Rehabilitation clinics need a treadmill gait trainer with driven leg orthoses and body-weight relief. It is for adults who can't yet walk after a stroke or spinal injury. Moving such legs by hand exhausts two therapists within minutes, so training ends too early.

Patients arrive by wheelchair and must be brought onto the walking surface, lifted to their feet and strapped in. A therapist needs access to both legs, with a low place to sit on either side. Patient or therapist must be able to stop legs and belt at once while the patient stays held. A power cut must not leave anyone hanging. The machine stands indoors, runs all working day and falls under IEC 60601-1.

This is a premium product, and cost comes after safety and fit. The maker has a sheet-metal and machine shop, builds about 100 a year, and can't pay for injection or die-casting tools.

| Target | Limit |
|---|---|
| Patient mass | up to 135 kg |
| Thigh and shank length, each | 370 to 450 mm |
| Pelvis width | 320 to 460 mm |
| Hip motion | 20° back to 40° forward |
| Knee motion | straight to 70°, never forced past straight |
| Walking speed | 0.5 to 3.2 km/h |
| Walking surface | at least 600 x 1,400 mm |
| Weight relief | 5 to 75 kg, within ±5 kg while the pelvis moves 50 mm |
| Drop in a stumble | at most 250 mm |
| Lifting travel | at least 900 mm |
| Wheelchair width | up to 620 mm |
| Handrails above walking surface | 720 to 900 mm, 500 N down |
| Length x width x height in use | 3.6 x 2.0 x 2.65 m |
| Machine mass | at most 1,200 kg |
| Supply | 230 V, 2,300 W |

# The design

## What a passive 135 kg patient asks for

The patient weighs 1,324 N, and the rope must carry all of it. By usual body shares the thigh is 13.5 kg, and shank and foot 8.1 kg. I allow about 5 and 3 kg of orthosis on them. With the longest leg, the hip then holds about 42 N m at 30° of flexion with the knee bent about as far, and the knee about 25 N m in mid-swing.

At 3.2 km/h a 1.1 m stride takes about 1.24 s. The hip swings some 42° in 0.45 s, peaking near π/2 x 42/0.45 = 147°/s. The pelvis bobs at about 1.6 Hz.

## One column, set back, and a door

A portal over the belt would put a leg on each side, where the therapists work. A single column square to the hips would block the right leg. I set the column about 500 mm behind the hips and turn it 38°, so a jib with 810 mm of reach still hangs the rope over the belt's middle.

The orthoses must reach the patient from behind, yet the wheelchair comes that way too. A fixed rear frame would shut the ramp, so they hang on a door hinged behind the column. The belt tends to drag a strapped patient backward, which opens the door. At the belt motor's peak this is 683 N x 0.875 m = 598 N m. On the index bolt's 80 mm radius that is 7.5 kN, against 10 kN rated.

A ramp of 1 in 12 would make the machine about 4.3 m long. Within 3.6 m about 1 in 7 fits.

## Letting the pelvis rise

A single pivoted arm would tilt the pelvis frame through its whole 35° swing. A parallelogram with 550 mm arms, 330 mm apart, keeps it upright and carries the hips from about 870 to 1,200 mm above the floor. A 2,100 N gas spring balances it on a lever of 91 mm at the bottom and 118 mm at the top. The load is an estimated 240 to 265 N m; 2,100 x 0.118 gives 248 N m at the top. Lower down the lever shortens while gas pressure rises, so the balance needs testing.

Each hip frame slides on two 20 mm hardened rods. One spindle with opposed threads moves both equally and locks itself. If both hips peak together at the narrowest setting, the rods bend about 2.1 mm at the slides and the frames tip about 1°.

## Four drives that stay flat beside the leg

A coaxial gear motor would stand out sideways: the motor alone is longer than the 68 mm over the joint's side plates. I lay it in the leg's plane instead, along the thigh for the knee and behind the joint for the hip. A 150 W motor turns the nut of a 12 x 4 ball screw through a toothed belt, 20:40 at the hip and 18:40 at the knee, and the screw pushes a lever through a force sensor. The knee's continuous force is 0.18 N m x 40/18 x 2π/0.004 x 0.9 = 565 N; at 1 N m in peaks it is 3.1 kN. The hip has 18/20 of that, 509 N and 2.8 kN. Its 64-tooth belt is 0.2 mm too long for 50 mm between centres, so the motor's seat is 0.2 mm longer than wide, to draw the belt taut.

| Joint | Full lever | Continuous / peak | Shortest lever | Continuous / peak there |
|---|---|---|---|---|
| Hip | 90 mm | 46 / 254 N m | 63 mm, fully back | 32 / 179 N m |
| Knee | 52 mm | 29 / 160 N m | 34 mm, straight | 19 / 105 N m |

At 30° the hip has 43 N m for its 42. Holding a heavy leg at the ends of the range is for seconds only. Speeds at full lever are 161°/s and 250°/s.

Each end of the screw has a solid stop with a soft ring in its face. The nut meets the stops 0.6 mm beyond the range, except where the knee comes straight: on the 34 mm lever, 0.6 mm would let the drive push it about 1° too far. With the knee straight, the rod end's eye is 118.3 mm from the trunnion and the nut reaches 19 mm toward it, so that face stands 118.3 - 19 = 99.3 mm from the eye and leaves no gap. An error of 0.1 mm would be 0.2°, so each knee is gauged when built, and shims under the rod end bring a late stop forward.

Side plates are 8 mm 6061 with two 6002 bearings per joint. A 7075 thigh bar slides in a 25 x 40 x 2 tube with 0.2 mm of play and keeps 65 mm of overlap at full length. The shank's head is held in its tube by eight M6 screws, because a weld would soften the aluminium where the whole knee moment reverses each stride.

The cuffs reach inward on 12 mm square L-bars. If the ankle takes the full knee peak, 160/0.272 = 588 N acts 168 mm from the bar's corner: 99 N m over 288 mm³ is 343 MPa. Mild steel would bend, so the bars are cut from 450 HB plate.

## Relief that follows each step

A counterweight gives constant force only at rest. Moving ±25 mm at 1.6 Hz, 85 kg adds about ±215 N. Springs add little mass. Two springs of 3 N/mm pull down a carriage whose sheave rides in the rope, so the patient feels half their force. Stretched 13 to 283 mm, they relieve about 4 to 85 kg. The rope's stiffness is 1.5 N/mm, so 50 mm of pelvis motion changes relief by ±3.8 kg. A ball screw sets the tension at 20 mm/s: enough to trim the average, too slow to correct within a step.

When the rope takes the whole patient, the carriage meets its top stop and the rope becomes solid. The worm winch is rated at 2 kN. A hand crank reaches it through a plugged port to lower the patient without power. The model still lacks the crank, and a hand release for the winch brake, which would block it.

The jib's two 10 x 115 mm webs see 1,324 x 810 N mm, or 24 MPa. The column is a folded 8 mm channel, 320 x 180 mm, on eight M16 bolts.

## Belt and handrails

The belt is 660 mm wide over a 25 mm plywood deck on six rubber mounts. The motor gives 14 N m at the front roller, 341 N at the belt. That covers a friction coefficient of 0.26 under full weight, and twice that in peaks. At top walking speed it turns at only about 640 of its 3,000 rpm, so its cooling needs a test.

With 500 N at the tip of the handrail's horn, the 38 x 3 mm grip tube sees 500 x 686 N mm over 2,680 mm³, or 128 MPa in mild steel.

## Making a hundred a year

The frame, column, jib and door are sawn, laser-cut and bent steel, welded and powder-coated. Hinge and pivot bores are finished after welding, so weld distortion can't put them out of line. Joint plates are laser-cut, then bored in one set-up. Leg shells are vacuum-formed ABS with 3° of draft; cuff hoops are sintered nylon. Neither needs a hard tool. Motors, screws, bearings, winch, gas spring and most electrics are bought.

## Power, stop and cables

Mains passes a filter, an inrush limiter and an isolating transformer under the hood, then runs inside the right rail to the column. Leg cables follow the door and the lower arm, with slack at the hinge, in the back post and in the hip shells. The stop button drops the contactor that feeds legs, winch and spring tension, and the belt's safe-stop input, while the winch brake holds the patient. Legs and belt have no brake, so their run-on has to be worked out. A therapist on the left needs a second button: the only one is on the right rail.

## Assembly and service

The base comes first, then column, electrics and relief unit, jib, covers, door and pelvis frame. Each leg is built aside and screwed to its slide; the harness and handrails follow. Side decks lift off with the posts standing, for a belt change. Each leg unplugs at the hip.

## Check against the brief

- **Patient 135 kg:** static load met: of 235 MPa, 24 in the jib and 1,324 x 939 / 135,000 = 9 in the column, and 1,324 of 2,000 N on the winch. The strength of rope and harness is to be tested. Stumble shock is missed, since the carriage's top stop is steel without a buffer. It must get one for up to 1,324 N x 0.25 m = 331 J, whose stroke has to be worked out from what winch, rope and harness bear and comes off the carriage's free travel, of which the pelvis's 50 mm need 25 mm. The model below doesn't have this buffer yet, and can't be released without it.
- **Leg lengths:** met, 350 to 470 mm each for 370 to 450.
- **Pelvis width:** met, 290 to 510 mm for 320 to 460.
- **Joint motion:** hip met, 25° back to 45° forward for 20° and 40°. Knee met, straight to 80°: the nut meets the stop's solid face just as the knee comes straight, so the drive can't push it further. A stop 0.6 mm later would miss this by about 1°.
- **Speed:** the belt reaches 3.2 km/h at 640 of 3,000 rpm. 0.5 km/h is 100 rpm: if a test shows jerks, it needs a greater reduction. The hip drives are at their limit at 3.2 km/h; to be tested. With 18 teeth on the motor pulley they would give 145°/s unloaded for a need of 147°/s, so it has 20: 161°/s, and 48 x 18/20 = 43 N m at 30°. Load slows them, so the test must show 147°/s with a heavy leg, and how warm the motors get.
- **Walking surface:** met, 660 x 1,544 mm supported for 600 x 1,400.
- **Relief:** 75 kg met, 283 x 3 = 849 N for 736 N. 5 kg isn't shown: the springs must have no initial tension, and carriage and cross bar have to be weighed in. ±3.8 kg before friction, to be tested; above 1.2 kg of it, softer springs are needed.
- **Stumble:** 220 mm from the carriage's lowest point, plus rope stretch, which may be 30 mm and asks for a stiff rope; to be tested.
- **Lifting travel:** met, 1,000 mm for 900.
- **Wheelchair:** wheels have 692 mm between the guides. The parked hip drives overhang the ramp's right side, so passage is to be tested. Pushing 155 kg up the ramp, at about 1 in 7, takes about 222 N. That is work for two, as a loaded chair can run back on the slope. Can the clinic always send two? A ramp 250 mm shorter would be about 1 in 5 and take 295 N.
- **Handrails:** met, 650 to 1,000 mm for 720 to 900, and 500 N: 128 MPa in the grip, 500 x 1,195 / 6,160 = 97 MPa in the stem.
- **Size:** met, about 3.51 x 1.76 x 2.39 m with the door shut, which leaves 90 mm for the mains plug at the front. With the door open for boarding it is about 2.16 m wide: can the clinic spare the extra 0.16 m?
- **Mass:** 1,000 kg budgeted, to be weighed.
- **Supply:** walking needs about 0.3 kW at the belt and 0.6 kW at the legs, before losses. Controller and supply can give 180 x 12 + 48 x 21 + 24 x 5 = 3,288 W, so the controller must be limited to keep 2,300 W. All four leg motors can't peak together at full speed: 68 A against a 21 A supply.
- **IEC 60601-1:** to be tested.
- **Cost:** not costed.
- **Therapists:** a seat 325 mm high on either side, 890 mm ahead of the hips; if a trial shows the legs out of reach, it must move back.
- **All-day use:** the drives' life has to be worked out.

design.py (build123d, millimetres) builds the pieces and their assembly, and ends with product, the parts list, where each made piece names the folder of its shop programs. Part 1 of 5:

FILE: design.py
"""Treadmill gait rehabilitation robot: treadmill, weight relief column, swing door, parallelogram and two driven leg orthoses.
+x is the patient's left, who walks toward -y; y = 0 lies at the handrail posts."""
import functools
import math
from collections import defaultdict
from contextlib import contextmanager

from build123d import *


def grid(us, vs):
    return [(u, v) for u in us for v in vs]


def polar(radius, angle, about=(0, 0)):
    return about[0] + radius * math.cos(math.radians(angle)), about[1] + radius * math.sin(math.radians(angle))


X, Y, Z = (1, 0, 0), (0, 1, 0), (0, 0, 1)
RIGHT, FRONT, DOWN = (-1, 0, 0), (0, -1, 0), (0, 0, -1)
ORIGIN = (0, 0, 0)
SIDES = {"left": 1, "right": -1}
BOTH = (1, -1)

HIP_FLEXION = {"left": 8, "right": -12}
KNEE_FLEXION = {"left": 6, "right": 32}
LEG_X, THIGH, SHANK, GRIP_Z, ARM_DROOP = 265, 445, 355, 1050, 16.5

# Ranges
HIP_RANGE, KNEE_RANGE, LINK_RANGE, LEG_X_RANGE = (-25, 45), (0, 80), (350, 470), (220, 330)
LIFT_RANGE, PAD_RANGE, RELIEF_RANGE, TENSION_RANGE = (-10, 25), (-20, 80), (-65, 45), (-130, 140)

# Treadmill
DECK_Z, DECK_IN, DECK_OUT, SKIRT_Z, DECK_T, SKIN = 150, 345, 518, 20, 3, 2
RAIL, RAIL_X, RAIL_Z, RAIL_FRONT, RAIL_REAR, FRAME_Z = (120, 120, 10, 12), 455, 87, -2190, 60, 28
CROSS, CROSS_Y, BAY = (120, 25), (-1580, -1130, -700, -420, -180), 395
BEARER, BEARER_X, BEARER_TOP, BAY_REAR, BAY_Z = (40, 30), 375, 88, -1790, 38
FEET_Y, BUFFER_Y, BUFFER_H, RAIL_PORTS = (-2100, -1100, -120), (-1500, -880, -260), 25, [(-2050, 100), (-300, 100)]
SKIRT_SCREW_Z, DECK_SCREW_Y, HOOD_SCREW_Y = 85, (-1400, -1020, -640, -220), (-2150, -1900)
ROLLER_D, ROLLER_HALF, ROLLER_Z, ROLLER_Y, AXLE_D = 76, 352, 100.5, {"front": -1700, "rear": -50}, 25
ROLLER_BORE, AXLE_BAR = 46, 30
BELT_W, BELT_T, BOARD_T = 660, 3, 25
MOTOR_Y, MOTOR_PULLEY, ROLLER_PULLEY, MOTOR_FEET = -1900, 30, 92, grid((90, 230), (-70, 70))
HOOD_Z, HOOD_REAR, HOOD_KINK, HOOD_CUT, HOOD_SEAM, HOOD_FRONT, HOOD_R = 200, -1468, -1550, -1650, -2020, -2265, 70
RAMP_LINE, RAMP_HALF, RAMP_T, RAMP_WIDE_Y, RAMP_RIBS = [(-45, 148), (250, 148, 12), (1235, 2.5)], 435, 4, 106, (-428, -150, 150, 428)
RAMP_SCREWS, CAP_SCREW_Z, SHOE_X, SHOE_SCREW_Y = grid((-250, 0, 250), (54,)), (45, 125), 366, (-35, 35)
SEAT, SEAT_X, SEAT_Y, SEAT_Z, SEAT_BOLTS, SEAT_SCREWS = (280, 255, 40), 500, -1610, 276, grid((-45, 45), (70, 120)), grid((-100, 110), (-100, 100))
STUD_Y, INLET, STOP_CONTROL_Y = -1365, (250, 100), -545

# Handrails
POST, POST_TOP, POST_BOLTS, POST_SCREW_Z, COLLAR_H = (100, 5), 650, grid((-20, 20), (-20, 20)), 600, 22
JAW_FLOOR, JAW_GAP, JAW_BACK, JAW_SCREWS = 2, 1.5, 42, grid((-36, 36), (12,))
STEM, STEM_LENGTH, HEAD_TUBE, HEAD_Z, HEAD_SCREWS = (50, 4), 644, (60.3, 5), (-120, 34), [(10, Y), (-45, Y), (-65, RIGHT)]
RAIL_ARM_TIP, RAIL_ARM_ROOT, RAIL_ARM_DEPTHS, RAIL_ARM_IN, RAIL_ARM_ROOF, GRIP_SCREW_Y = -486, -20.7, (-100, -50), 22, 24, (-400, -350)
GRIP, GRIP_START, GRIP_BEND_Y, GRIP_BEND, GRIP_R, GRIP_HORN, GRIP_ROLL = (38, 3), -305, -980, 60, 57, 385, 44

# Column and jib, in the column's frame: x points to the rope
HIP_Y, HIP_Z, JIB_REACH, COLUMN_TURN = -720, 960, 810, -38
COLUMN = Pos(0, HIP_Y) * Rot(0, 0, COLUMN_TURN) * Pos(-JIB_REACH, 0)
COLUMN_HALF, COLUMN_BACK, COLUMN_WALL, SOLE_Z, COLUMN_FOOT, COLUMN_TOP = 160, -180, 8, 48, 68, 2245
WALL_X, MIDDLE_X = COLUMN_BACK + COLUMN_WALL, -90
SOLE_BOLTS = [(-140, -110), (-140, 110), (-45, -100), (-45, 100), (40, -115), (40, 70), (180, -115), (105, -20)]
COVER_POSTS, HEAD_BOLTS = [(110, -120), (35, 0)], grid((-145, -90, -35), (-100, 100))
PANEL_Z, PANEL_SCREW_Y = {"lower": (152, 995), "rail": (996, 1020), "upper": (1021, 2243)}, 139
PANEL_SCREW_Z = {"lower": (190, 575, 960), "rail": (1008,), "upper": (1056, 1440, 1825, 2210)}
JIB_Z, JIB_FLOOR, JIB_TOP, WEB_GAP, LID_SCREW_X = 2260, 2272, 2387, 16, (-160, 180, 520, 860)
JIB = [(COLUMN_BACK, -COLUMN_HALF), (0, -COLUMN_HALF, 9), (895, -80, 70), (895, 80, 70), (0, COLUMN_HALF, 9), (COLUMN_BACK, COLUMN_HALF)]
TOP_BAR, TOP_R, STAY = (8, 50), 24, 140
SHEAVE_R, SHEAVE_Z, SHEAVE_SPACER, ROPE_D = 46, 2328, 4, 8
ROPE_GUIDE_D, ROPE_GUIDE_SCREWS = 60, [(-38, 0), (38, 0)]
SHEAVE_X = (MIDDLE_X, JIB_REACH - SHEAVE_R)
CARRIAGE_Z, CARRIAGE_ROD_Y, CARRIAGE_ROD, CARRIAGE_SHEAVE, GUIDE_Z = 1700, 40, 153, 75, 1593.5
SPRING_Y, PLATE_GAP, SHELF_Z, TENSION_ROD_Y, WALL_BOLT_Y = 100, 560, (978, 1295), 48, (-25, 25)
SPRING_D, SPRING_WIRE, SPRING_COILS, SPRING_FREE, SPRING_HOOK_Z = 60, 6.5, 40, 365, 21
SPRING_LENGTH = PLATE_GAP - 2 * SPRING_HOOK_Z  # two springs of 3 N/mm on a 2:1 fall relieve 4 to 85 kg
NUT_BOLTS, GEAR_BOLTS = [polar(19, a) for a in (45, 135, 225, 315)], grid((-26, 26), (-26, 26))
WINCH_X, WINCH_Z, DRUM_R, WINCH_BOLTS = -84, 2130, 40, grid((-50, 20), (-85, 85))
WINCH_MOTOR, CRANK_SOCKET_Z = (-30, 85), -220  # from the drum's middle
CHASSIS_BOLTS, CHASSIS_T = grid((-112, 112), (122, 668)), 5
# Boxed electrics: place on their plate, and width, length, height
CHASSIS_UNITS = {"supply": ([(-62, 265)], (115, 215, 50)), "computer": ([(62, 265)], (115, 200, 70)),
                 "amplifier": ([(-100 + 40 * k, 475) for k in range(6)], (26, 115, 76)), "contactor": ([(70, 615)], (45, 80, 85)), "shunt": ([(29, 620)], (26, 70, 60))}
BAY_UNITS = {"controller": ([(-250, -1900)], (200, 130, 95)), "filter": ([(110, -2110)], (70, 110, 50)), "limiter": ([(0, -2110)], (45, 110, 50))}
TRANSFORMER_AT, STOP_BOARD_AT, SOCKET_AT, SOCKET_H = (-200, -2088), (-40, 615), {"left": (-15, 562), "right": (-85, 562)}, 13
EARTH_AT, HOOD_EARTH, CHASSIS_EARTH = {"inlet": (270, -2100), "hood": (310, -2100), "column": (-340, -2130)}, (310, 125), (0, 124)
STOP_BOARD, STOP_BOARD_HOLES = (100, 70), grid((-45, 45), (-30, 30))
SENSOR_BOARD, SENSOR_BOARD_HOLES, PCB_T, PCB_LIFT = (56, 30), [(-23.5, 0), (23.5, 0)], 1.6, 4
STOP_BOARD_PLUGS, SENSOR_BOARD_PLUGS = [(-30, -28), (-28, 28), (28, 28), (25, -28), (43, -12)], [(0, -10.5), (-9, 11), (10, 11)]
POINTER_ROOM = 32  # a slot runs on so far past its pointer's travel, which leaves room for a finger
SCALE_AT, SCALE_LENGTH, SCALE_PITCH, PENDANT_AT = (-65, 1134.5), 340, 16.5, (-24, 1100)  # the scale's middle is 45 kg

# Console
CONSOLE_X, CONSOLE_HALF, CONSOLE_Y, CONSOLE_Z, CONSOLE_ARM_X, SCREEN_TILT = -945, 170, (-650, -370), 735, -800, 35
SQUARE_TUBE, CONSOLE_BOLTS, SHELF_T, TRAY_BOLTS = (50, 50, 4, 6), grid((-100, -45), (CONSOLE_Z - 80, CONSOLE_Z + 20)), 8, grid((-105, 105), (-490, -410))
SCREEN = Pos(0, sum(CONSOLE_Y) / 2, CONSOLE_Z + 155) * Rot(SCREEN_TILT, 0, 0)
SCREEN_EARS, VESA = grid((-80, 80), (-20,)), grid((-50, 50), (-50, 50))  # VESA 100

# Door and parallelogram
HINGE, HINGE_D, BARREL_D, BOLT_RADIUS, LUG_Z = (-222, -100), 35, 70, 80, (558, 1172.5)
DOOR_TUBE, DOOR_ARM_Z, DOOR_ELBOW, DOOR_HEADING = (50, 100, 5, 8), (630, 1120), 400, 14
DOOR_BUFFER_D, DOOR_BUFFER_H = 40, 40
DOOR_STOPS = [(33, 90), (-60, -(DOOR_TUBE[0] + DOOR_BUFFER_D) / 2)]  # shut and open
CHEEK_TUBE, SLOT_HALF, POST_Y, POST_Z = (50, 200, 5, 8), 27, (225, 425, 480), (519, 1350)
POST_HALF = SLOT_HALF + CHEEK_TUBE[0]
PIVOT, ARM_GAP, ARM_LENGTH, EYE_D, PIN_D = (275, 1290), 330, 550, 60, 20
CRANK_AT, CRANK_RISE, STOP_BAR_AT = 415, 9, 45
PORT_D, DOOR_PORT, CHEEK_PORT, ARM_PORTS = 25, 130, (289, DOOR_ARM_Z[0]), (-52, -440)  # cable ways
STRUT_FOOT, STRUT_ON_ARM, STRUT_PIN, STRUT_FORK = (380, 560), (-90, -76), 25, 11.5

# Pelvis frame, from the middle between the hips
PLATE_Y, PLATE_T, PLATE_HALF, PLATE_Z = 390, 12, 255, (-135, 165)
ROD_Y, ROD_Z, SPINDLE_Z, BLOCK_Y, END_BOLT_Z, CHEEK_BOLT_Z, WIDTH_STOP_D = 365, (-110, 140), 95, 345, (-60, 50), (-115, -40, 60, 145), 38
PAD_Z, PAD_Y, PAD_SCREW_Y, PAD_POST_BOLT_Z, BACK_PAD, HIP_PAD = {"pelvis": 10, "back": 370}, 176, 362, (-40, 60, 120), (120, 160, 30), (100, 90, 35)
SLIDE_X, SLIDE_W, HIP_MID_Z, SLIDE_BOLTS, BLOCK_BOLTS = -126.5, 60, -35, grid((-15, 15), (-50, 50)), grid((-14, 14), (-43, 43))

# Legs; outlines are (y, z) from the joint above or below
LINK_TUBE, BAR, HEAD_R, FORK_IN, FORK_T, LEVER_T = (25, 40, 2, 0), (20.8, 35.8), 26, 26, 8, 4
FORK_OUT = FORK_IN + FORK_T
THIGH_BAR, THIGH_TUBE, YOKE_Z, YOKE_SCREW_Y, COLLAR_T, CORNER_RELIEF = 300, (45, 235), (55, 205), (-11, 11), 20, 5
SHANK_TUBE, SHANK_BAR, SHANK_YOKE_Z = (-250, -45), (-287, -82), -238
SHANK_SCREWS = grid((-9, 9), (-54, -71))  # through the tube into the knee's head
LEVER = {"hip": polar(90, -65), "knee": polar(52, 140)}
TRUNNION = {"hip": (165, -50), "knee": (-60, 150)}
LEVER_SCREWS, SENSOR_SCREWS = grid((-9, 9), (-32,)), [(0, -24), (0, 24)]
BOARD_AT, HIP_BLOCK_Y, HIP_BOLTS = {"hip": (238, 12), "knee": (-62, 212)}, (275, 330), grid((288,), (8, -78))
HIP_POSTS, HIP_PAD_SCREWS = [(95, -15), (255, -60)], grid((66,), (-14, 14))
BELT_CENTRES, SCREW_D, SCREW_LEAD, EYE_TO_SCREW, NUT_ENDS, OVERRUN = 50, 12, 4, 46, (-29, 19), 0.6
EYE_WASHER_T, STRAP_SLEEVE, STRAP_WASHER = 1.6, (8.4, 14, 2), (8.4, 24, 2)
MOTOR_STEP, MOTOR_FACE = [(25, -40), (95, -40), (95, 40), (25, 40)], -9
TEETH, TOOTH_PITCH, MOTOR_SCREWS = {"hip": 20, "knee": 18, "nut": 40}, 3, [polar(16, a) for a in (-90, 0, 90)]
# Shell outlines: thigh (forward, up) from the knee, hip (rearward, up) from the hip
THIGH_SHELL = [(-48, -58, 50), (108, -58, 62), (164, 112, 300), (120, 292, 52), (-28, 292, 32), (-33, 200, 300), (-33, 90, 150), (-48, 40, 60)]
HIP_SHELL = [(-44, -42, 34), (12, -114, 34), (100, -112, 30), (152, -156, 55), (318, -132, 42), (318, 56, 38), (130, 70, 600), (-44, 48, 40)]
SHELL_WALL, THIGH_SHELL_H, HIP_SHELL_H, HIP_RIM, SHELL_DRAFT = 2.5, 46, 85.5, -24, 3
SHELL_SCATTER = 0.25  # a formed wall may come out so much thicker
SHELL_SEATS, SHELL_SCREW_X, BRACKET_DEPTH, LOOP_ENTRY = [(1, 68), (2, 118)], 11, 24, (100, 280)
CUFF_X, CUFF_H, CUFF_R, CUFF_BAR, CUFF_SOCKET, CUFF_BAR_LEGS, CUFF_BAR_R = 140, 66, {"thigh": 72, "calf": 56, "ankle": 42}, 12, 12.4, (120, 205), 18
CUFF_Z, CUFF_BOSS, CLAMP_X, THIGH_CLAMP = {"thigh": 185, "calf": -150, "ankle": -272}, 16, 28, (75, 95)
LIFTER, LIFTER_BAR, LIFTER_STRAP, LIFTER_HOOKS, HOOK_R, LIFTER_WIRE, SLING_HALF, SLING_DEPTH = (-150, -90), (12, 222), 75, 76, 7, 2.2, 52, 68

# Cross bar and harness, from the rope
BAR_Z, BAR_HALF, BAR_TUBE, BAR_PAD, HANGER_X, HANGER_DROP = 2020, 245, (40, 40, 3, 4), (60, 60, 10, 14), 200, 33
HOOK_Y, HOOK_Z, VEST, VEST_Z, VEST_BELT_Z, STRAP_X, WEBBING, LOOP_Z = 53, (1770, 1846), (340, 212, 50), (1050, 1250), (1080, 1150, 1220), 98, 38, 885

# Reamed and bored seats
BUSH_SEAT, WIDTH_NUT_D, PAD_SLEEVE_D, AXLE_SEAT, SENSOR_SHAFT, EYE_BORE = {"door": 39, "pivot": 23, "spindle": 14, "trunnion": 10}, 24, 30, 20, 6, 8.1

STEEL, HIGH_YIELD, STAINLESS = "mild steel S235", "structural steel S355", "stainless steel 304"
ALU, HARD_ALU, SHEET_ALU, TUBE_ALU = "aluminium 6061-T6", "aluminium 7075-T6", "aluminium 5052-H32", "aluminium 6063-T6"
WHITE, IVORY, DARK, ORANGE, SATIN, BRIGHT = "#f1ede2 paint", "#f3eedc plastic", "#2b2b2d paint", "#e8641e paint", "aluminium", "stainless steel"
BLACK, CLOTH = "black plastic", "black cloth"


# ---------------------------------------------------------------- features
def corners(points, closed):
    """Lines and arcs through (x, y) or (x, y, corner radius)."""
    spots, count, turns = [Vector(p[0], p[1]) for p in points], len(points), []
    for k, (here, point) in enumerate(zip(spots, points)):
        if len(point) < 3:
            turns.append([here])
            continue
        back, ahead = (spots[k - 1] - here).normalized(), (spots[(k + 1) % count] - here).normalized()
        half = math.acos(back.dot(ahead)) / 2
        leg, rise = point[2] / math.tan(half), point[2] / math.sin(half) - point[2]
        turns.append([here + back * leg, here + (back + ahead).normalized() * rise, here + ahead * leg])
    edges = []
    for k, turn in enumerate(turns):
        if len(turn) == 3:
            edges.append(Edge.make_three_point_arc(*turn))
        if (closed or k < count - 1) and (turns[(k + 1) % count][0] - turn[-1]).length > 1e-6:
            edges.append(Edge.make_line(turn[-1], turns[(k + 1) % count][0]))
    return Wire(edges)


def sketch_plane(axis, at):
    """The plane across an axis; its sketch coordinates are (y, z), (x, z) or (x, y)."""
    return {X: Plane.YZ.offset(at), Y: Plane.XZ.offset(-at), Z: Plane.XY.offset(at)}[axis]


def rect(u0, u1, v0, v1, r=0):
    return [(u, v, r) if r else (u, v) for u, v in ((u0, v0), (u1, v0), (u1, v1), (u0, v1))]


def centred(w, h, r=0):
    return rect(-w / 2, w / 2, -h / 2, h / 2, r)


def pad(points, start, end, axis=Z, mode=Mode.ADD):
    """Extrudes an outline along an axis."""
    extrude(sketch_plane(axis, start) * Face(corners(points, True)), end - start, dir=axis, mode=mode)


def pocket(points, start, end, axis=Z):
    pad(points, start, end, axis, Mode.SUBTRACT)


def beside(points, gap, closed):
    """The same line of corners, moved to its left by gap."""
    spots, count, moved = [Vector(p[0], p[1]) for p in points], len(points), []
    for k, (here, point) in enumerate(zip(spots, points)):
        before, after = (here - spots[k - 1]).normalized(), (spots[(k + 1) % count] - here).normalized()
        if not closed:
            before, after = (after if k == 0 else before), (before if k == count - 1 else after)
        spot = here + Vector(Z).cross(before + after) * (gap / (1 + before.dot(after)))
        moved.append((spot.X, spot.Y, *(r - gap * math.copysign(1, before.cross(after).Z) for r in point[2:])))
    return moved


def fold(points, thickness, start, end, axis=Z):
    """Sheet of one thickness along a centre line with bend radii."""
    pad(beside(points, thickness / 2, False) + beside(points, -thickness / 2, False)[::-1], start, end, axis)


def box_tube(section, start, end, axis=Z):
    w, h, wall, r = section
    pad(centred(w, h, r), start, end, axis)
    pocket(centred(w - 2 * wall, h - 2 * wall, max(r - wall, 0)), start, end, axis)


def boss(d, points, way, length, mode=Mode.ADD):
    """A cylinder from each point along way."""
    add([Solid.make_cylinder(d / 2, length, Plane(p, z_dir=way)) for p in points], mode=mode)


def holes(d, points, way, depth):
    boss(d, points, way, depth, Mode.SUBTRACT)


def spun(profile, place=Pos(), mode=Mode.ADD):
    """Revolves (diameter, z) points about z."""
    section = place * (Plane.XZ * Face(corners([(p[0] / 2, *p[1:]) for p in profile], True)))
    revolve(section, Axis.Z.located(place), mode=mode)


def ring(bore, d, start, end, place=Pos()):
    spun([(bore, start), (d, start), (d, end), (bore, end)], place)


def mitre(point, normal):
    """Saws off what lies beyond the plane."""
    split(bisect_by=Plane(point, z_dir=normal), keep=Keep.BOTTOM)


def on(axis, at, points):
    """Sketch points as points in space."""
    return [tuple(sketch_plane(axis, at).from_local_coords(p[:2])) for p in points]


def aim(point, way):
    """The place at point whose z runs along way."""
    return Plane(point, x_dir=Y if abs(Vector(way).X) > 0.99 else Vector(X) - Vector(way) * Vector(way).X, z_dir=way).location


def belt_loop(d1, d2, distance, thickness, width):
    """An endless belt on a wheel at the origin and one at x = distance."""
    lean = math.degrees(math.acos((d1 - d2) / 2 / distance))
    for more, mode in ((thickness, Mode.ADD), (0, Mode.SUBTRACT)):
        first = [polar(d1 / 2 + more, a) for a in (lean, 180, -lean)]
        second = [polar(d2 / 2 + more, a, (distance, 0)) for a in (-lean, 0, lean)]
        loop = Wire([Edge.make_three_point_arc(*first), Edge.make_line(first[2], second[0]), Edge.make_three_point_arc(*second), Edge.make_line(second[2], first[0])])
        extrude(Face(loop), width, dir=Z, mode=mode)


def dome(points, flank, wall=0):
    """A formed shell's body: its flank (inward, high) swept round the outline, with a flat top. With wall, the room inside."""
    rim, flank = corners(points, True), beside(flank, -wall, False)
    faces = [Pos(0, 0, z) * Face(corners(beside(points, inset, True), True)) for inset, z in (flank[0], flank[-1])]
    for edge in rim.edges():
        for part in (Plane(edge @ 0, x_dir=Vector(Z).cross(edge % 0), z_dir=edge % 0) * corners(flank, False)).edges():
            if edge.geom_type == GeomType.LINE:
                faces.append(Face.extrude(part, edge @ 1 - edge @ 0))
            else:
                faces.append(Face.revolve(part, math.degrees(edge.length / edge.radius), Axis(edge.arc_center, (edge % 0).cross(edge % 0.5))))
    return Solid(Shell(faces)).fix()


def shell_flank(height):
    """Draft, a round shoulder and a crown."""
    lean = math.tan(math.radians(SHELL_DRAFT))
    return [(-8 * lean, -8), (lean * (height - 6), height - 6, 22), (25, height, 40), (30.5, height)]


# ---------------------------------------------------------------- list of pieces
PIECES = {}


def name_of(maker):
    return maker if isinstance(maker, str) else maker.__name__[5:].replace("_", " ").capitalize()


def made(material, finish, **more):
    def listed(maker):
        PIECES[name_of(maker)] = {"folder": maker.__name__[5:], "material": material, "finish": finish, **more}
        return maker
    return listed


def bought(what, material, finish, grams, **more):
    def listed(maker):
        PIECES[name_of(maker)] = {"bought": what, "material": material, "finish": finish, "grams": grams, **more}
        return maker
    return listed


PITCH = {3: 0.5, 4: 0.7, 5: 0.8, 6: 1, 8: 1.25, 10: 1.5, 12: 1.75, 16: 2}
FINE_PITCH = {16: 1.5}
CLEAR = {3: 3.4, 3.5: 3.9, 4: 4.5, 5: 5.5, 6: 6.6, 8: 9, 10: 11, 12: 13.5, 16: 17.5}
PILOT = 2.8  # for 3.5 tapping screws


def thread(d, start, way, length, male=False, pitch=None):
    return {"male": male, "d": d, "pitch": pitch or PITCH[d], "from": list(start), "to": list(Vector(start) + Vector(way) * length)}


def spot(frame, *point):
    return (frame * Pos(*point)).position


def heading(frame, way):
    return spot(frame, *way) - frame.position


def plan(frame, *point):
    return tuple(spot(frame, *point))[:2]


def side_view(frame, *point):
    return tuple(spot(frame, *point))[1:]


# ---------------------------------------------------------------- standard parts
CAP, BUTTON, SET, TAPPING, HEXAGON = "ISO4762", "ISO7380", "ISO4026", "TAPPING", "ISO4017"
SCREW_NAMES = {CAP: "Cap screw M", BUTTON: "Button screw M", SET: "Set screw M", TAPPING: "Tapping screw ", HEXAGON: "Hexagon bolt M"}
HEADS = {CAP: {3: (5.5, 3, 2.5), 4: (7, 4, 3), 5: (8.5, 5, 4), 6: (10, 6, 5), 8: (13, 8, 6), 10: (16, 10, 8), 12: (18, 12, 10), 16: (24, 16, 14)},
         BUTTON: {3: (5.7, 1.65, 2), 4: (7.6, 2.2, 2.5), 5: (9.5, 2.75, 3), 6: (10.5, 3.3, 4), 8: (14, 4.4, 5)},
         SET: {3: (3, 0, 1.5), 4: (4, 0, 2), 6: (6, 0, 3), 8: (8, 0, 4)}, TAPPING: {3.5: (6.6, 2.9, 2.5)}}
NUTS = {4: (7, 3.2), 6: (10, 5.2), 8: (13, 6.8), 10: (16, 8.4), 12: (18, 10.8)}
BEARINGS = {"6205": (25, 52, 15), "6201": (12, 32, 10), "7201": (12, 32, 10), "6002": (15, 32, 9), "71805": (25, 37, 7)}
BEARING_SEAT = {number: sizes[1] - 0.02 for number, sizes in BEARINGS.items()}  # N7
SNAP_RING_AT = 5.8  # from the face of a 6002 NR that goes into the seat


def make_screw(kind, d, length):
    across, high, key = HEADS[kind][d]
    crown = {CAP: [(across, 0.9 * high), (0.9 * across, high)], BUTTON: [(across, 0.2 * high), (0.8 * across, 0.75 * high, high), (0.5 * across, high)],
             TAPPING: [(across, high, 0.4 * high)], SET: []}[kind]
    with BuildPart() as screw:
        spun([(0, -length), (0.8 * d, -length), (d, 0.1 * d - length), (d, 0), *([(across, 0)] if high else []), *crown, (0, high)])
        pocket([polar(key / math.sqrt(3), 60 * k) for k in range(6)], high - (0.55 * high or d / 3), high)
    return screw.part


def make_hexagon_bolt(d, length):
    with BuildPart() as bolt:
        pad([polar(NUTS[d][0] / math.sqrt(3), 60 * k) for k in range(6)], 0, 0.64 * d)
        boss(d, [ORIGIN], DOWN, length)
    return bolt.part


def make_nut(d, locking):
    flats, high = NUTS[d]
    top = high + max(1.8, 0.3 * d)
    with BuildPart() as nut:
        pad([polar(flats / math.sqrt(3), 60 * k) for k in range(6)], 0, high)
        if locking:
            spun([(0, high), (0.94 * flats, high), (0.8 * flats, top), (0, top)])
        holes(d, [ORIGIN], Z, 2 * d)
    return nut.part


def make_bearing_ring(number, outer):
    bore, d, width = BEARINGS[number]
    land = bore + 0.32 * (d - bore)
    with BuildPart() as race:
        ring(*((land + 0.4, d) if outer else (bore, land)), 0, width)
        if outer and number == "6002":  # its snap ring
            ring(d - 1, 36.7, SNAP_RING_AT, SNAP_RING_AT + 1.1)
    return race.part


def flanged_bush(bore, d, flange, lip, length):
    with BuildPart() as bush:
        spun([(bore, -length), (d - 0.8, -length), (d, 0.8 - length), (d, 0), (flange, 0), (flange, lip), (bore, lip)])
    return bush.part


@bought("flanged composite bush 35 x 39 x 26", "bronze", "bronze", 55)
def make_door_bush():
    return flanged_bush(HINGE_D + 0.06, BUSH_SEAT["door"] + 0.05, 47, 2, 24)  # oversize for an H7 seat


@bought("flanged composite bush 20 x 23 x 16.5", "bronze", "bronze", 15)
def make_pivot_bush():
    return flanged_bush(PIN_D + 0.05, BUSH_SEAT["pivot"], 30, 1.5, 15)


@bought("flanged composite bush 12 x 14 x 17", "bronze", "bronze", 6)
def make_spindle_bush():
    return flanged_bush(12.05, BUSH_SEAT["spindle"], 20, 1, 16)


@bought("flanged composite bush 8 x 10 x 7.5", "bronze", "bronze", 2)
def make_trunnion_bush():
    return flanged_bush(EYE_BORE, BUSH_SEAT["trunnion"], 15, 0.9, 6.6)


def star_knob(d, length, across):
    with BuildPart() as knob:
        spun([(0, 0), (d - 1, 0), (d, 0.5), (d, length), (2 * d, length), (2 * d, length + d), (across, length + d, 1), (across, length + 2.4 * d, 3), (0, length + 2.4 * d)])
        holes(0.4 * across, [(*polar(0.58 * across, 72 * k), length) for k in range(5)], Z, 3 * d)
    return knob.part


@bought("star knob 32 with stud M6 x 20", "PA6", BLACK, 18, threads=[thread(6, ORIGIN, Z, 20, True)])
def make_clamp_knob():
    return star_knob(6, 20, 32)


@bought("clamping lever M10 x 63", "zinc", "black paint", 130, threads=[thread(10, ORIGIN, DOWN, 63, True)])
def make_clamp_lever():
    with BuildPart() as lever:
        spun([(0, -63), (9, -63), (10, -62.5), (10, 0), (19, 0), (19, 26, 4), (0, 26)])
        pad([(0, 12), (78, 26, 3), (78, 35, 3), (0, 24)], -6, 6, Y)
    return lever.part


@bought("GLAND M16", "PA6", "grey plastic", 9)
def make_cable_gland():
    with BuildPart() as gland:
        spun([(0, -8), (16, -8), (16, 0), (15.2, 0), (15.2, 5.5), (21.2, 5.5), (21.2, 19), (15.2, 25), (0, 25)])
        pad([polar(19 / math.sqrt(3), 60 * k) for k in range(6)], 0, 3.5)
        holes(10, [(0, 0, -8)], Z, 33)
    return gland.part


def grommet(wall, blind=False):
    with BuildPart() as bush:
        spun([(20.5, 2), (29, 2, 1), (29, 0), (PORT_D, 0), (PORT_D, -wall), (27, -wall), (PORT_D - 1, -wall - 2), (20.5, -wall - 2)])
        if blind:
            boss(PORT_D, [ORIGIN], Z, 2)
    return bush.part


@bought("cable grommet for a 25 hole in a 10 wall", "rubber EPDM", "black rubber", 4)
def make_rail_grommet():
    return grommet(RAIL[2])


@bought("cable grommet for a 25 hole in an 8 wall", "rubber EPDM", "black rubber", 3)
def make_column_grommet():
    return grommet(COLUMN_WALL)


@bought("cable grommet for a 25 hole in a 5 wall", "rubber EPDM", "black rubber", 3)
def make_door_grommet():
    return grommet(DOOR_TUBE[2])


@bought("cable sleeve grommet for a 25 hole, 50 long", "rubber EPDM", "black rubber", 11)
def make_cheek_grommet():
    return grommet(CHEEK_TUBE[0])


@bought("blind grommet for a 25 hole in a 5 wall", "rubber EPDM", "#f1ede2 rubber", 4)
def make_blind_grommet():
    return grommet(DOOR_TUBE[2], True)


@bought("blind grommet for a 25 hole in an 8 wall", "rubber EPDM", "#f1ede2 rubber", 4)
def make_crank_grommet():
    return grommet(COLUMN_WALL, True)


@bought("cable grommet for a 25 hole in a 4 wall", "rubber EPDM", "black rubber", 2)
def make_arm_grommet():
    return grommet(SQUARE_TUBE[2])


def standoff(d, flats, length, stud):
    with BuildPart() as post:
        pad([polar(flats / math.sqrt(3), 60 * k) for k in range(6)], 0, length)
        boss(d, [ORIGIN], DOWN, stud)
        holes(d, [(0, 0, length)], DOWN, 2.5 * d)
    return post.part


@bought("hexagon standoff M6 x 80, male and female", "steel", "zinc steel", 52, threads=[thread(6, ORIGIN, DOWN, 10, True), thread(6, (0, 0, 80), DOWN, 15)])
def make_cover_post():
    return standoff(6, 10, 80, 10)


@bought("hexagon standoff M4 x 25, male and female", "brass", "nickel", 8, threads=[thread(4, ORIGIN, DOWN, 7, True), thread(4, (0, 0, 25), DOWN, 10)])
def make_shell_post():
    return standoff(4, 7, 25, 7)


def sleeve(bore, d, length):
    with BuildPart() as tube:
        ring(bore, d, 0, length)
    return tube.part


def shaft(d, length, tapped=0):
    """Bright bar with lead-in chamfers, tapped at both ends if asked."""
    with BuildPart() as bar:
        spun([(0, 0), (d - 1.6, 0), (d, 0.8), (d, length - 0.8), (d - 1.6, length), (0, length)])
        if tapped:
            holes(tapped, [ORIGIN], Z, 2.5 * tapped)
            holes(tapped, [(0, 0, length)], DOWN, 2.5 * tapped)
    return bar.part


def cushion(width, length, thickness, corner):
    """Integral-skin foam, drafted for its mould."""
    with BuildPart() as foam:
        with BuildSketch():
            RectangleRounded(width, length, corner)
        extrude(amount=thickness, taper=3)
        fillet(foam.edges().group_by(Axis.Z)[-1], 12)
    return foam.part


def ears(size, at=(0, 0)):
    return [(at[0], at[1] + s * (size[1] / 2 + 7)) for s in BOTH]


def boxed_unit(size):
    """A cased electrical unit with two mounting ears, cooling slots and a plug-in terminal strip."""
    w, l, h = size
    with BuildPart() as unit:
        pad(centred(w, l, 2), 0, h)
        pad(centred(min(w, 30), l + 28, 3), 0, 2)
        holes(CLEAR[4], on(Z, 0, ears(size)), Z, 2)
        pad(centred(w - 10, 12), h, h + 10)
        for v in (-0.4, -0.3, 0.3, 0.4):
            pocket(rect(5 - w / 2, w / 2 - 5, v * l - 2, v * l + 2), h - 2, h)
    return unit.part


# ---------------------------------------------------------------- treadmill
@made(STEEL, WHITE)
def make_side_rail():
    with BuildPart() as rail:
        box_tube(RAIL, RAIL_FRONT, RAIL_REAR, Y)
        half, wall = RAIL[0] / 2, RAIL[2]
        holes(16, [(0, y, -half) for y in FEET_Y], Z, wall)
        holes(10, on(Z, half, POST_BOLTS + [(0, STUD_Y)]), DOWN, wall)
        for s in BOTH:
            holes(5, [(s * half, y, SKIRT_SCREW_Z - RAIL_Z) for y in DECK_SCREW_Y + HOOD_SCREW_Y], (-s, 0, 0), wall)
            holes(8, [(s * half, SEAT_Y + y, z - RAIL_Z) for y, z in SEAT_BOLTS], (-s, 0, 0), wall)
            holes(PORT_D, [(s * half, y, z - RAIL_Z) for y, z in RAIL_PORTS], (-s, 0, 0), wall)
    return rail.part


@made(STEEL, WHITE)
def make_cross_member():
    with BuildPart() as member:
        pad(centred(*CROSS), -BAY, BAY, X)
    return member.part


@made(STEEL, WHITE)
def make_deck_bearer():
    with BuildPart() as bearer:
        pad(centred(*BEARER), BAY_REAR, RAIL_REAR - 12, Y)
        holes(8, [(0, y, BEARER[1] / 2) for y in BUFFER_Y], DOWN, 24)
    return bearer.part


@made(STEEL, WHITE)
def make_bay_floor():
    with BuildPart() as floor:
        pad(rect(-BAY, BAY, RAIL_FRONT, CROSS_Y[0] - CROSS[0] / 2), FRAME_Z, BAY_Z)
        holes(8, on(Z, BAY_Z, [(x, MOTOR_Y + y) for x, y in MOTOR_FEET] + [TRANSFORMER_AT]), DOWN, 10)
        holes(6, on(Z, BAY_Z, EARTH_AT.values()), DOWN, 10)
        holes(4, on(Z, BAY_Z, [p for (at,), size in BAY_UNITS.values() for p in ears(size, at)]), DOWN, 10)
    return floor.part


@made(STEEL, WHITE)
def make_front_plate():
    with BuildPart() as plate:
        pad(rect(-RAIL_X - 50, RAIL_X + 50, FRAME_Z, DECK_Z - 10), RAIL_FRONT - 12, RAIL_FRONT, Y)
        holes(50, [(INLET[0], RAIL_FRONT, INLET[1])], FRONT, 12)
    return plate.part


@made(STEEL, WHITE)
def make_rear_plate():
    with BuildPart() as plate:
        pad(rect(-BAY, BAY, FRAME_Z, DECK_Z - RAMP_T), RAIL_REAR - 12, RAIL_REAR, Y)
        holes(CLEAR[10], [(s * BEARER_X, RAIL_REAR, ROLLER_Z) for s in BOTH], FRONT, 12)
        holes(5, on(Y, RAIL_REAR, grid((-BEARER_X, BEARER_X), CAP_SCREW_Z)), FRONT, 12)
        holes(6, on(Z, DECK_Z - RAMP_T, RAMP_SCREWS), DOWN, 17)
    return plate.part


@made(STEEL, WHITE)
def make_tension_lug():
    with BuildPart() as lug:
        pad([(-15, 0), (15, 0), (15, 28, 6), (-15, 28, 6)], 0, 10, Y)
        holes(CLEAR[10], [(0, 0, ROLLER_Z - BEARER_TOP)], Y, 10)
    return lug.part


def foot_edge(y, world_x):
    """The point of the column's frame at y that lies on a line along the treadmill."""
    return (world_x - plan(COLUMN, 0, y)[0]) / math.cos(math.radians(COLUMN_TURN)), y


def sole_outline(world_x):
    rim = COLUMN_HALF + 10
    return [(COLUMN_BACK - 10, -rim, 25), foot_edge(-rim, world_x), foot_edge(rim, world_x), (COLUMN_BACK - 10, rim, 25)]


@made(STEEL, WHITE)
def make_outrigger():
    with BuildPart() as plate:
        pad(sole_outline(-RAIL_X - RAIL[0] / 2), FRAME_Z, SOLE_Z)
        holes(16, on(Z, SOLE_Z, SOLE_BOLTS + [(-140, 0)]), DOWN, 20)
    return plate.part


@bought("levelling foot M16, 60 across, 15 kN", "steel", "zinc steel", 260, threads=[thread(16, (0, 0, 16), Z, 30, True)])
def make_levelling_foot():
    with BuildPart() as foot:
        spun([(0, 0), (60, 0), (60, 8), (26, 16), (16, 16), (16, 46), (0, 46)])
    return foot.part


@bought("rubber mount 30 x 25, M8 stud and M8 hole", "rubber NR", "black rubber", 45, threads=[thread(8, ORIGIN, DOWN, 18, True), thread(8, (0, 0, BUFFER_H), DOWN, 12)])
def make_deck_mount():
    with BuildPart() as mount:
        spun([(0, -18), (8, -18), (8, 0), (30, 0), (30, BUFFER_H), (8, BUFFER_H), (8, BUFFER_H - 12), (0, BUFFER_H - 12)])
    return mount.part


@made("plywood", "black paint")
def make_running_deck():
    with BuildPart() as deck:
        pad(rect(3 - BAY, BAY - 3, ROLLER_Y["front"] + 53, ROLLER_Y["rear"] - 53, 10), 0, BOARD_T)
        holes(CLEAR[8], on(Z, 0, grid((-BEARER_X, BEARER_X), BUFFER_Y)), Z, BOARD_T)
    return deck.part


@made(STEEL, "zinc steel")
def make_roller():
    seat = BEARING_SEAT["6205"]
    end = [(ROLLER_D, ROLLER_HALF - 20), (75, ROLLER_HALF - 20), (75, ROLLER_HALF - 1), (73.5, ROLLER_HALF), (53, ROLLER_HALF), (seat, ROLLER_HALF - 0.5), (seat, ROLLER_HALF - 17), (ROLLER_BORE, ROLLER_HALF - 17)]
    with BuildPart() as roller:
        spun(end + [(d, -z) for d, z in reversed(end)])
    return roller.part


@made("steel C45", "bright steel", threads=[thread(10, (-AXLE_D / 2, 0, s * BEARER_X), X, AXLE_D) for s in BOTH])
def make_roller_axle():
    groove = ROLLER_HALF - 2
    end = [(AXLE_BAR, ROLLER_HALF - 17), (AXLE_D, ROLLER_HALF - 17), (AXLE_D, groove), (23.9, groove), (23.9, groove + 1.3), (AXLE_D, groove + 1.3), (AXLE_D, BAY - 4), (AXLE_D - 2, BAY - 3), (0, BAY - 3)]
    with BuildPart() as axle:
        spun(end + [(d, -z) for d, z in reversed(end)])
        holes(10, [(-AXLE_D / 2, 0, s * BEARER_X) for s in BOTH], X, AXLE_D)
    return axle.part


@bought("circlip DIN 471 25 x 1.2", "spring steel", "blackened steel", 2, flexible=True)
def make_axle_circlip():
    with BuildPart() as clip:
        ring(23.9, 31, 0, 1.2)
        pocket(rect(0, 20, -1.5, 1.5), 0, 1.2)
    return clip.part


@made(STEEL, "blackened steel")
def make_roller_pulley():
    with BuildPart() as pulley:
        spun([(76, 0), (96, 0), (96, 1.5), (ROLLER_PULLEY, 1.5), (ROLLER_PULLEY, 19.5), (ROLLER_PULLEY - 1, 20), (74.92, 20), (74.92, 0.6)])
    return pulley.part


@bought("endless treadmill belt 660 x 3540 x 3, PVC on polyester", "rubber", "#1b1b1d rubber", 7800)
def make_running_belt():
    with BuildPart() as belt:
        belt_loop(ROLLER_D, ROLLER_D, ROLLER_Y["rear"] - ROLLER_Y["front"], BELT_T, BELT_W)
    return belt.part


@bought("ribbed drive belt 7 PJ 600", "rubber", "black rubber", 40)
def make_drive_belt():  # its ribs and their grooves are left plain
    with BuildPart() as belt:
        belt_loop(MOTOR_PULLEY, ROLLER_PULLEY, ROLLER_Y["front"] - MOTOR_Y, 3, 16)
    return belt.part


BELT_MOTOR = "treadmill motor 180 V DC 1.5 kW 3000 rpm with flywheel pulley and speed sensor"


@bought(BELT_MOTOR, "steel", "grey paint", 13500)
def make_belt_motor():
    with BuildPart() as motor:
        spun([(0, 0), (90, 0), (108, 12), (108, 290), (70, 300), (17.2, 300), (17.2, 260), (0, 260)], aim(ORIGIN, X))
        pad(rect(70, 250, -85, 85, 8), BAY_Z - ROLLER_Z, BAY_Z - ROLLER_Z + 6)
        pad(rect(70, 250, -35, 35), BAY_Z - ROLLER_Z, -35)
        for x, y in MOTOR_FEET:  # slots that set the belt's tension
            pocket(rect(x - 4.5, x + 4.5, y - 8, y + 8, 4), BAY_Z - ROLLER_Z, -50)
    return motor.part


@bought(BELT_MOTOR, "steel", "blackened steel", 2500)
def make_belt_motor_rotor():
    with BuildPart() as rotor:
        spun([(0, 260.2), (17, 260.2), (17, 304), (120, 304), (120, 330), (MOTOR_PULLEY, 330), (MOTOR_PULLEY, 353), (0, 353)], aim(ORIGIN, X))
    return rotor.part


@bought("DC motor controller 230 V in, 180 V 12 A out, with safe stop input and isolated CAN", "aluminium", "grey paint", 2200)
def make_belt_controller():
    return boxed_unit(BAY_UNITS["controller"][1])


@bought("medical mains filter 250 V 16 A", "steel", "zinc steel", 450)
def make_mains_filter():
    return boxed_unit(BAY_UNITS["filter"][1])


@bought("inrush current limiter 230 V 16 A, 23 A peak, with bypass relay", "PA6", "grey plastic", 150)
def make_inrush_limiter():
    return boxed_unit(BAY_UNITS["limiter"][1])


@bought("toroidal isolating transformer 230 V / 230 V 2500 VA with thermal fuse", "steel", "black paint", 19000)
def make_transformer():
    with BuildPart() as toroid:
        spun([(9, 0), (196, 0, 20), (196, 100, 20), (70, 100, 4), (60, 90), (9, 90)])
    return toroid.part


@bought("mains inlet IEC 60320 C20 250 V 16 A with two-pole breaker switch", "PA6", BLACK, 70)
def make_mains_inlet():
    with BuildPart() as inlet:
        pad(centred(62, 70, 5), 0, 3)
        pad(centred(36, 60, 2), -30, 0)
        pocket(rect(-14.5, 14.5, -26, -4, 3), -17, 3)
        pad(rect(-11, 11, 6, 24, 2), 3, 7)
        holes(CLEAR[3], [(s * 25, 0, 0) for s in BOTH], Z, 3)
    return inlet.part


@bought("crimped earth lug M6, 2.5 mm2", "copper", "tin", 2)
def make_earth_terminal():
    with BuildPart() as lug:
        pad(rect(-6, 6, -12, 6, 4), 0, 1)
        pad(rect(-2.5, 2.5, -20, -10), 0, 5)
        holes(CLEAR[6], [ORIGIN], Z, 1)
    return lug.part


def deck_section(s, start, end):
    top, side = DECK_Z - DECK_T / 2, s * (DECK_OUT - DECK_T / 2)
    fold([(s * DECK_IN, top), (side, top, 6), (side, SKIRT_Z)], DECK_T, start, end, Y)


def side_deck(s):
    """It lifts off for a change of belts, with the post left standing."""
    with BuildPart() as deck:
        deck_section(s, HOOD_REAR + 1, -RAIL_REAR - 1)
        holes(CLEAR[10], [(s * RAIL_X, STUD_Y, DECK_Z)], DOWN, DECK_T)
        holes(CLEAR[5], [(s * DECK_OUT, y, SKIRT_SCREW_Z) for y in DECK_SCREW_Y], (-s, 0, 0), DECK_T)
        if s < 0:  # room for the outrigger and the column's cables
            y, z = RAIL_PORTS[1]
            for outline in (rect(-540, 0, 0, SOLE_Z + 8), rect(y - 16, y + 16, 0, z + 16, 15)):
                pocket(outline, -DECK_OUT, DECK_T - DECK_OUT, X)
    return deck.part


@made(HIGH_YIELD, WHITE)
def make_left_deck():
    return side_deck(1)


@made(HIGH_YIELD, WHITE)
def make_right_deck():
    return side_deck(-1)


@made(HIGH_YIELD, WHITE)
def make_post_plinth():
    with BuildPart() as plinth:
        deck_section(1, -RAIL_REAR, RAIL_REAR)
        holes(CLEAR[10], [(RAIL_X + x, y, DECK_Z) for x, y in POST_BOLTS], DOWN, DECK_T)
        holes(CLEAR[4], [(SHOE_X, y, DECK_Z) for y in SHOE_SCREW_Y], DOWN, DECK_T)
    return plinth.part


@made("PA12", IVORY)
def make_rail_cap():
    half = (DECK_Z - SKIRT_Z) / 2
    screws = [(BEARER_X, 0, z - SKIRT_Z - half) for z in CAP_SCREW_Z]
    with BuildPart() as cap:
        pad([(DECK_IN, 0), (DECK_OUT, 0), (DECK_OUT, 42, 30), (DECK_IN, 42, 8)], -half, half)
        pocket([(DECK_IN + 3, 0), (DECK_OUT - 3, 0), (DECK_OUT - 3, 39, 27), (DECK_IN + 3, 39, 5)], 3 - half, half - 3)
        boss(17, screws, Y, 40)
        holes(CLEAR[5], screws, Y, 42)
        holes(11, [(x, 4, z) for x, _, z in screws], Y, 40)
    return cap.part


@made("PA12", IVORY)
def make_wheel_guide():
    with BuildPart() as guide:
        pad([(-115, 0), (58, 0), (58, 18, 8), (-85, 18, 25), (-115, 4)], -20, 20, X)
        pad(rect(-20, 20, -115, 58, 14), 0, 18, mode=Mode.INTERSECT)
        holes(CLEAR[4], [(0, y, 0) for y in SHOE_SCREW_Y], Z, 3)
        holes(8.5, [(0, y, 3) for y in SHOE_SCREW_Y], Z, 15)
    return guide.part


@made(STAINLESS, BRIGHT)
def make_deck_stud():
    with BuildPart() as stud:
        spun([(11, 0), (40, 0), (40, 4), (30, 4), (30, 26), (26, 30), (17, 30), (17, 15), (11, 15)])
    return stud.part


def hood_slope():
    """Cuts the fall of the hood's rear ends."""
    mitre((0, HOOD_KINK, HOOD_Z), (0, HOOD_Z - DECK_Z - 4, HOOD_REAR - HOOD_KINK))


@made(STEEL, WHITE)
def make_hood_skirt():
    side, front = DECK_OUT - DECK_T / 2, HOOD_FRONT + DECK_T / 2
    with BuildPart() as skirt:
        fold([(side, HOOD_REAR), (side, front, HOOD_R), (-side, front, HOOD_R), (-side, HOOD_REAR)], DECK_T, SKIRT_Z, HOOD_Z)
        hood_slope()
        holes(CLEAR[5], [(-DECK_OUT, y, SKIRT_SCREW_Z) for y in HOOD_SCREW_Y], X, 2 * DECK_OUT)
        holes(CLEAR[8], [(-DECK_OUT, SEAT_Y + y, z) for y, z in SEAT_BOLTS], X, 2 * DECK_OUT)
        pocket(rect(INLET[0] - 18.3, INLET[0] + 18.3, INLET[1] - 30.3, INLET[1] + 30.3, 2), HOOD_FRONT, HOOD_FRONT + DECK_T, Y)
        holes(3, [(INLET[0] + s * 25, HOOD_FRONT, INLET[1]) for s in BOTH], Y, DECK_T)
        holes(CLEAR[6], on(Y, HOOD_FRONT, [HOOD_EARTH]), Y, DECK_T)
        for k in range(10):  # vents
            pocket(rect(-300 + 20 * k, -293 + 20 * k, 145, 185, 3), HOOD_FRONT, HOOD_FRONT + DECK_T, Y)
    return skirt.part


@made(STEEL, WHITE)
def make_hood_top():
    with BuildPart() as top:
        fold([(HOOD_SEAM + 0.5, HOOD_Z - 1.5), (HOOD_KINK, HOOD_Z - 1.5, 6), (HOOD_REAR - 1, DECK_Z + 3)], DECK_T, DECK_T - DECK_OUT, DECK_OUT - DECK_T, X)
        pocket([(-DECK_IN, 0), (-DECK_IN, HOOD_CUT, 5), (DECK_IN, HOOD_CUT, 5), (DECK_IN, 0)], 0, HOOD_Z)
    return top.part


@made(STEEL, WHITE)
def make_hood_nose():
    side, front, r = DECK_OUT - DECK_T, HOOD_FRONT + DECK_T, HOOD_R - DECK_T / 2
    with BuildPart() as nose:
        pad([(-side, HOOD_SEAM - 0.5), (-side, front, r), (side, front, r), (side, HOOD_SEAM - 0.5)], HOOD_Z - DECK_T, HOOD_Z)
    return nose.part


@made(STEEL, WHITE)
def make_hood_rib():  # under the seam, where a foot may step
    with BuildPart() as rib:
        pad(rect(-4, 4, -30, 0), DECK_T + 1 - DECK_OUT, DECK_OUT - DECK_T - 1, X)
    return rib.part


@made(STEEL, WHITE)
def make_hood_lip():
    side = DECK_IN - 1
    with BuildPart() as lip:
        fold([(side, HOOD_REAR - 8), (side, HOOD_CUT + 1, 4), (-side, HOOD_CUT + 1, 4), (-side, HOOD_REAR - 8)], SKIN, DECK_Z - DECK_T, HOOD_Z)
        hood_slope()
    return lip.part


@made(HIGH_YIELD, DARK)
def make_ramp():
    with BuildPart() as ramp:
        fold(RAMP_LINE, RAMP_T, -RAMP_HALF, RAMP_HALF, X)
        for s in BOTH:
            pocket(rect(s * (DECK_IN - 2), s * 500, -100, RAMP_WIDE_Y, 4), 0, 2 * DECK_Z)
        holes(CLEAR[6], on(Z, DECK_Z, RAMP_SCREWS), DOWN, RAMP_T)
    return ramp.part


@made(STEEL, DARK)
def make_ramp_rib():
    _, knee, toe = beside(RAMP_LINE, -RAMP_T / 2, False)
    with BuildPart() as rib:
        pad([(RAMP_WIDE_Y + 4, 0), (toe[0], 0), toe, knee, (RAMP_WIDE_Y + 4, knee[1])], -3, 3, X)
        mitre((0, toe[0] - 45, 0), Y)
    return rib.part


@made(TUBE_ALU, SATIN)
def make_ramp_edge():
    with BuildPart() as edge:
        pad(centred(12, 2), 2 - DECK_IN, DECK_IN - 2, X)
    return edge.part


@made(STEEL, ORANGE)
def make_seat_bracket():
    with BuildPart() as bracket:
        fold([(110, 75), (2, 75, 6), (2, -75, 6), (110, -75)], 4, 50, SEAT_Z - 4)
        pocket([(32, 40), (120, 40), (120, SEAT_Z - 24), (110, SEAT_Z - 24), (32, 70)], -90, 90, Y)
        holes(CLEAR[8], on(X, 0, SEAT_BOLTS), X, 4)
    return bracket.part


@made(STEEL, ORANGE)
def make_seat_plate():
    with BuildPart() as plate:
        pad(centred(SEAT[0] - 14, SEAT[1] - 14, 20), -4, 0)
        holes(CLEAR[3.5], on(Z, 0, SEAT_SCREWS), DOWN, 4)
    return plate.part


@made("plywood", "black paint")
def make_seat_board():
    with BuildPart() as board:
        pad(centred(*SEAT[:2], 26), 0, 9)
        holes(2.5, on(Z, 0, SEAT_SCREWS), Z, 9)
    return board.part


@made("foam", "#17181a rubber")
def make_seat_cushion():
    return cushion(*SEAT, 26)


# ---------------------------------------------------------------- handrails
@made(STEEL, WHITE)
def make_post_tube():
    with BuildPart() as tube:
        ring(POST[0] - 2 * POST[1], POST[0], DECK_Z, POST_TOP)
        holes(CLEAR[6], [(-POST[0] / 2, 0, POST_SCREW_Z)], X, POST[0])
    return tube.part


@made(STEEL, WHITE)
def make_post_foot():
    with BuildPart() as foot:
        boss(89.6, [ORIGIN], Z, 12)
        holes(CLEAR[10], on(Z, 0, POST_BOLTS), Z, 12)
    return foot.part


@made(ALU, SATIN)
def make_post_ring():
    with BuildPart() as trim:
        spun([(100.3, 0), (110, 0), (110, 26), (106, 28), (100.3, 28)])
    return trim.part


@made(ALU, SATIN)
def make_post_bush():
    with BuildPart() as bush:
        spun([(52, -110), (87.5, -110), (89.5, -109), (89.5, 0), (104, 0), (104, COLLAR_H - 2), (100, COLLAR_H), (52, COLLAR_H), (50.4, COLLAR_H - 0.8), (50.4, -109.2)])
        pocket(rect(-JAW_GAP, 60, -60, 60), JAW_FLOOR, COLLAR_H)
        holes(6, [(0, -50, POST_SCREW_Z - POST_TOP)], Y, 100)
        holes(10, on(X, -JAW_GAP, JAW_SCREWS), RIGHT, 25)
    return bush.part


@made(ALU, SATIN)
def make_post_jaw():  # the collar's other half: two screws draw it on the stem with 20 kN, which holds 250 N m
    with BuildPart() as jaw:
        pad([(JAW_GAP, -52), (JAW_BACK, -48, 3), (JAW_BACK, 48, 3), (JAW_GAP, 52)], JAW_FLOOR, COLLAR_H)
        holes(STEM[0], [ORIGIN], Z, COLLAR_H)
        holes(CLEAR[10], on(X, 0, JAW_SCREWS), X, JAW_BACK)
    return jaw.part


def head_holes(d):
    for z, way in HEAD_SCREWS:
        holes(d, [(0, 0, z)], way, 40)


@made(STAINLESS, BRIGHT)
def make_rail_stem():
    with BuildPart() as stem:
        ring(STEM[0] - 2 * STEM[1], STEM[0], HEAD_Z[1] - STEM_LENGTH, HEAD_Z[1])
        head_holes(8.2)
    return stem.part


@made(STAINLESS, BRIGHT)
def make_stem_stop():
    return sleeve(50.4, 72, 8)


@made(STEEL, WHITE)
def make_rail_head():
    with BuildPart() as head:
        ring(HEAD_TUBE[0] - 2 * HEAD_TUBE[1], HEAD_TUBE[0], *HEAD_Z)
        head_holes(8.2)
    return head.part


@made(ALU, WHITE, threads=[thread(8, (0, 0, z), way, 20) for z, way in HEAD_SCREWS])
def make_stem_core():
    """It caps the stem and takes the head's screws."""
    top = HEAD_Z[1]
    with BuildPart() as core:
        spun([(0, -78), (39.5, -78), (41.5, -77), (41.5, top), (60, top), (60, top + 2), (58, top + 3), (0, top + 3)])
        head_holes(8)
    return core.part


@made(STEEL, WHITE)
def make_rail_arm_cheek():
    with BuildPart() as cheek:
        pad([(RAIL_ARM_ROOT, HEAD_Z[1]), (RAIL_ARM_TIP, HEAD_Z[1]), (RAIL_ARM_TIP, RAIL_ARM_DEPTHS[1]), (RAIL_ARM_ROOT, RAIL_ARM_DEPTHS[0])], -1.5, 1.5, X)
    return cheek.part

@made(STEEL, WHITE)
def make_rail_arm_top():
    with BuildPart() as top:
        pad(rect(-RAIL_ARM_IN, RAIL_ARM_IN, RAIL_ARM_TIP, -24), RAIL_ARM_ROOF, HEAD_Z[1])
        holes(HEAD_TUBE[0], [ORIGIN], Z, 40)
        holes(8, [(0, y, 0) for y in GRIP_SCREW_Y], Z, 40)
    return top.part


@made(STEEL, WHITE)
def make_rail_arm_belly():
    with BuildPart() as belly:
        pad(rect(-RAIL_ARM_IN, RAIL_ARM_IN, 0.5, 457), 0, 3)
    return belly.part


@made(STEEL, WHITE)
def make_rail_arm_web():
    with BuildPart() as web:
        pad(rect(-RAIL_ARM_IN, RAIL_ARM_IN, RAIL_ARM_DEPTHS[1] + 3.7, RAIL_ARM_ROOF), 0, 5, Y)
        holes(GRIP[0] + 0.5, [ORIGIN], Y, 5)
    return web.part


def bent_rod(points, d, wall=0):
    with BuildPart() as rod:
        path = corners(points, False)
        with BuildSketch(Plane(path @ 0, z_dir=path % 0)):
            Circle(d / 2)
            if wall:
                Circle(d / 2 - wall, mode=Mode.SUBTRACT)
        sweep(path=path)
    return rod.part


GRIP_PATH = [(0, GRIP_START), (0, GRIP_BEND_Y, GRIP_R), polar(GRIP_HORN, GRIP_BEND - 90, (0, GRIP_BEND_Y))]


@made(STEEL, "#101010 paint")
def make_grip():
    with BuildPart() as grip:
        add(bent_rod(GRIP_PATH, *GRIP))
        for s in BOTH:  # set screws pass the near wall and bear on the far one; a pair of holes for each side's roll
            holes(8.2, [(0, y, 0) for y in GRIP_SCREW_Y], heading(Rot(0, 90 + s * GRIP_ROLL, 0), Z), GRIP[0])
    return grip.part


RAIL_HOOK_PATH, RAIL_HOOK_THREAD = [(8, 0), (78, 0, 18), (78, 48)], 34


@made(STEEL, "blackened steel", threads=[thread(8, (RAIL_HOOK_PATH[0][0], 0, 0), X, RAIL_HOOK_THREAD, True)])
def make_rail_hook():
    return bent_rod(RAIL_HOOK_PATH, 8)


@bought("ribbed tube end plug for tube dia. 38 x 1-3", "LDPE", "#3a3a3c plastic", 5)
def make_grip_plug():
    with BuildPart() as plug:
        spun([(0, 1), (26.4, 1), (26.4, -13), (29.6, -13), (29.6, 0), (38, 0), (38, 4, 2), (0, 4)])
        for z in (-3, -6, -9, -12):  # the ribs, as the bore folds them
            ring(28, GRIP[0] - 2 * GRIP[1], z, z + 0.9)
    return plug.part


STOP_CONTROL = "hand-held emergency stop, two channels 24 V, with rail clip and lanyard switch"


@bought(STOP_CONTROL, "ABS", BLACK, 190)
def make_stop_control():
    with BuildPart() as case:
        pad(rect(-64, -22, -34, 34, 8), -15, 62)
        boss(GRIP[0] + 10, [(0, -15, 0)], Y, 30)
        holes(GRIP[0], [(0, -15, 0)], Y, 30)
        holes(16, [(-43, 0, 62)], DOWN, 12)
    return case.part


@bought(STOP_CONTROL, "ABS", "#d3161c plastic", 15)
def make_stop_button():
    with BuildPart() as button:
        spun([(0, 50), (16, 50), (16, 68), (38, 68), (38, 84, 5), (0, 84)], Pos(-43, 0))
    return button.part


@bought("lanyard clip", "PA6", "#d3161c plastic", 12)
def make_lanyard_clip():
    with BuildPart() as clip:
        pad([(-20, 0, 3), (-12, -62, 4), (12, -62, 4), (20, 0, 3), (6, 0), (0, -14), (-6, 0)], -9, 9, Y)
        holes(3, [ORIGIN], DOWN, 62)
    return clip.part


# ---------------------------------------------------------------- column and jib
SCALE_SCREWS = [(SCALE_AT[0], SCALE_AT[1] + s * (SCALE_LENGTH / 2 - 7)) for s in BOTH]
PENDANT_SCREWS = [(PENDANT_AT[0], PENDANT_AT[1] + s * 88) for s in BOTH]
SIDE_PORTS, BACK_PORT = [(-140, 705), (-130, 180), (-90, 930)], (-50, 880)
CRANK_PORT = (WINCH_X + WINCH_MOTOR[0], COLUMN_HALF, WINCH_Z + CRANK_SOCKET_Z)
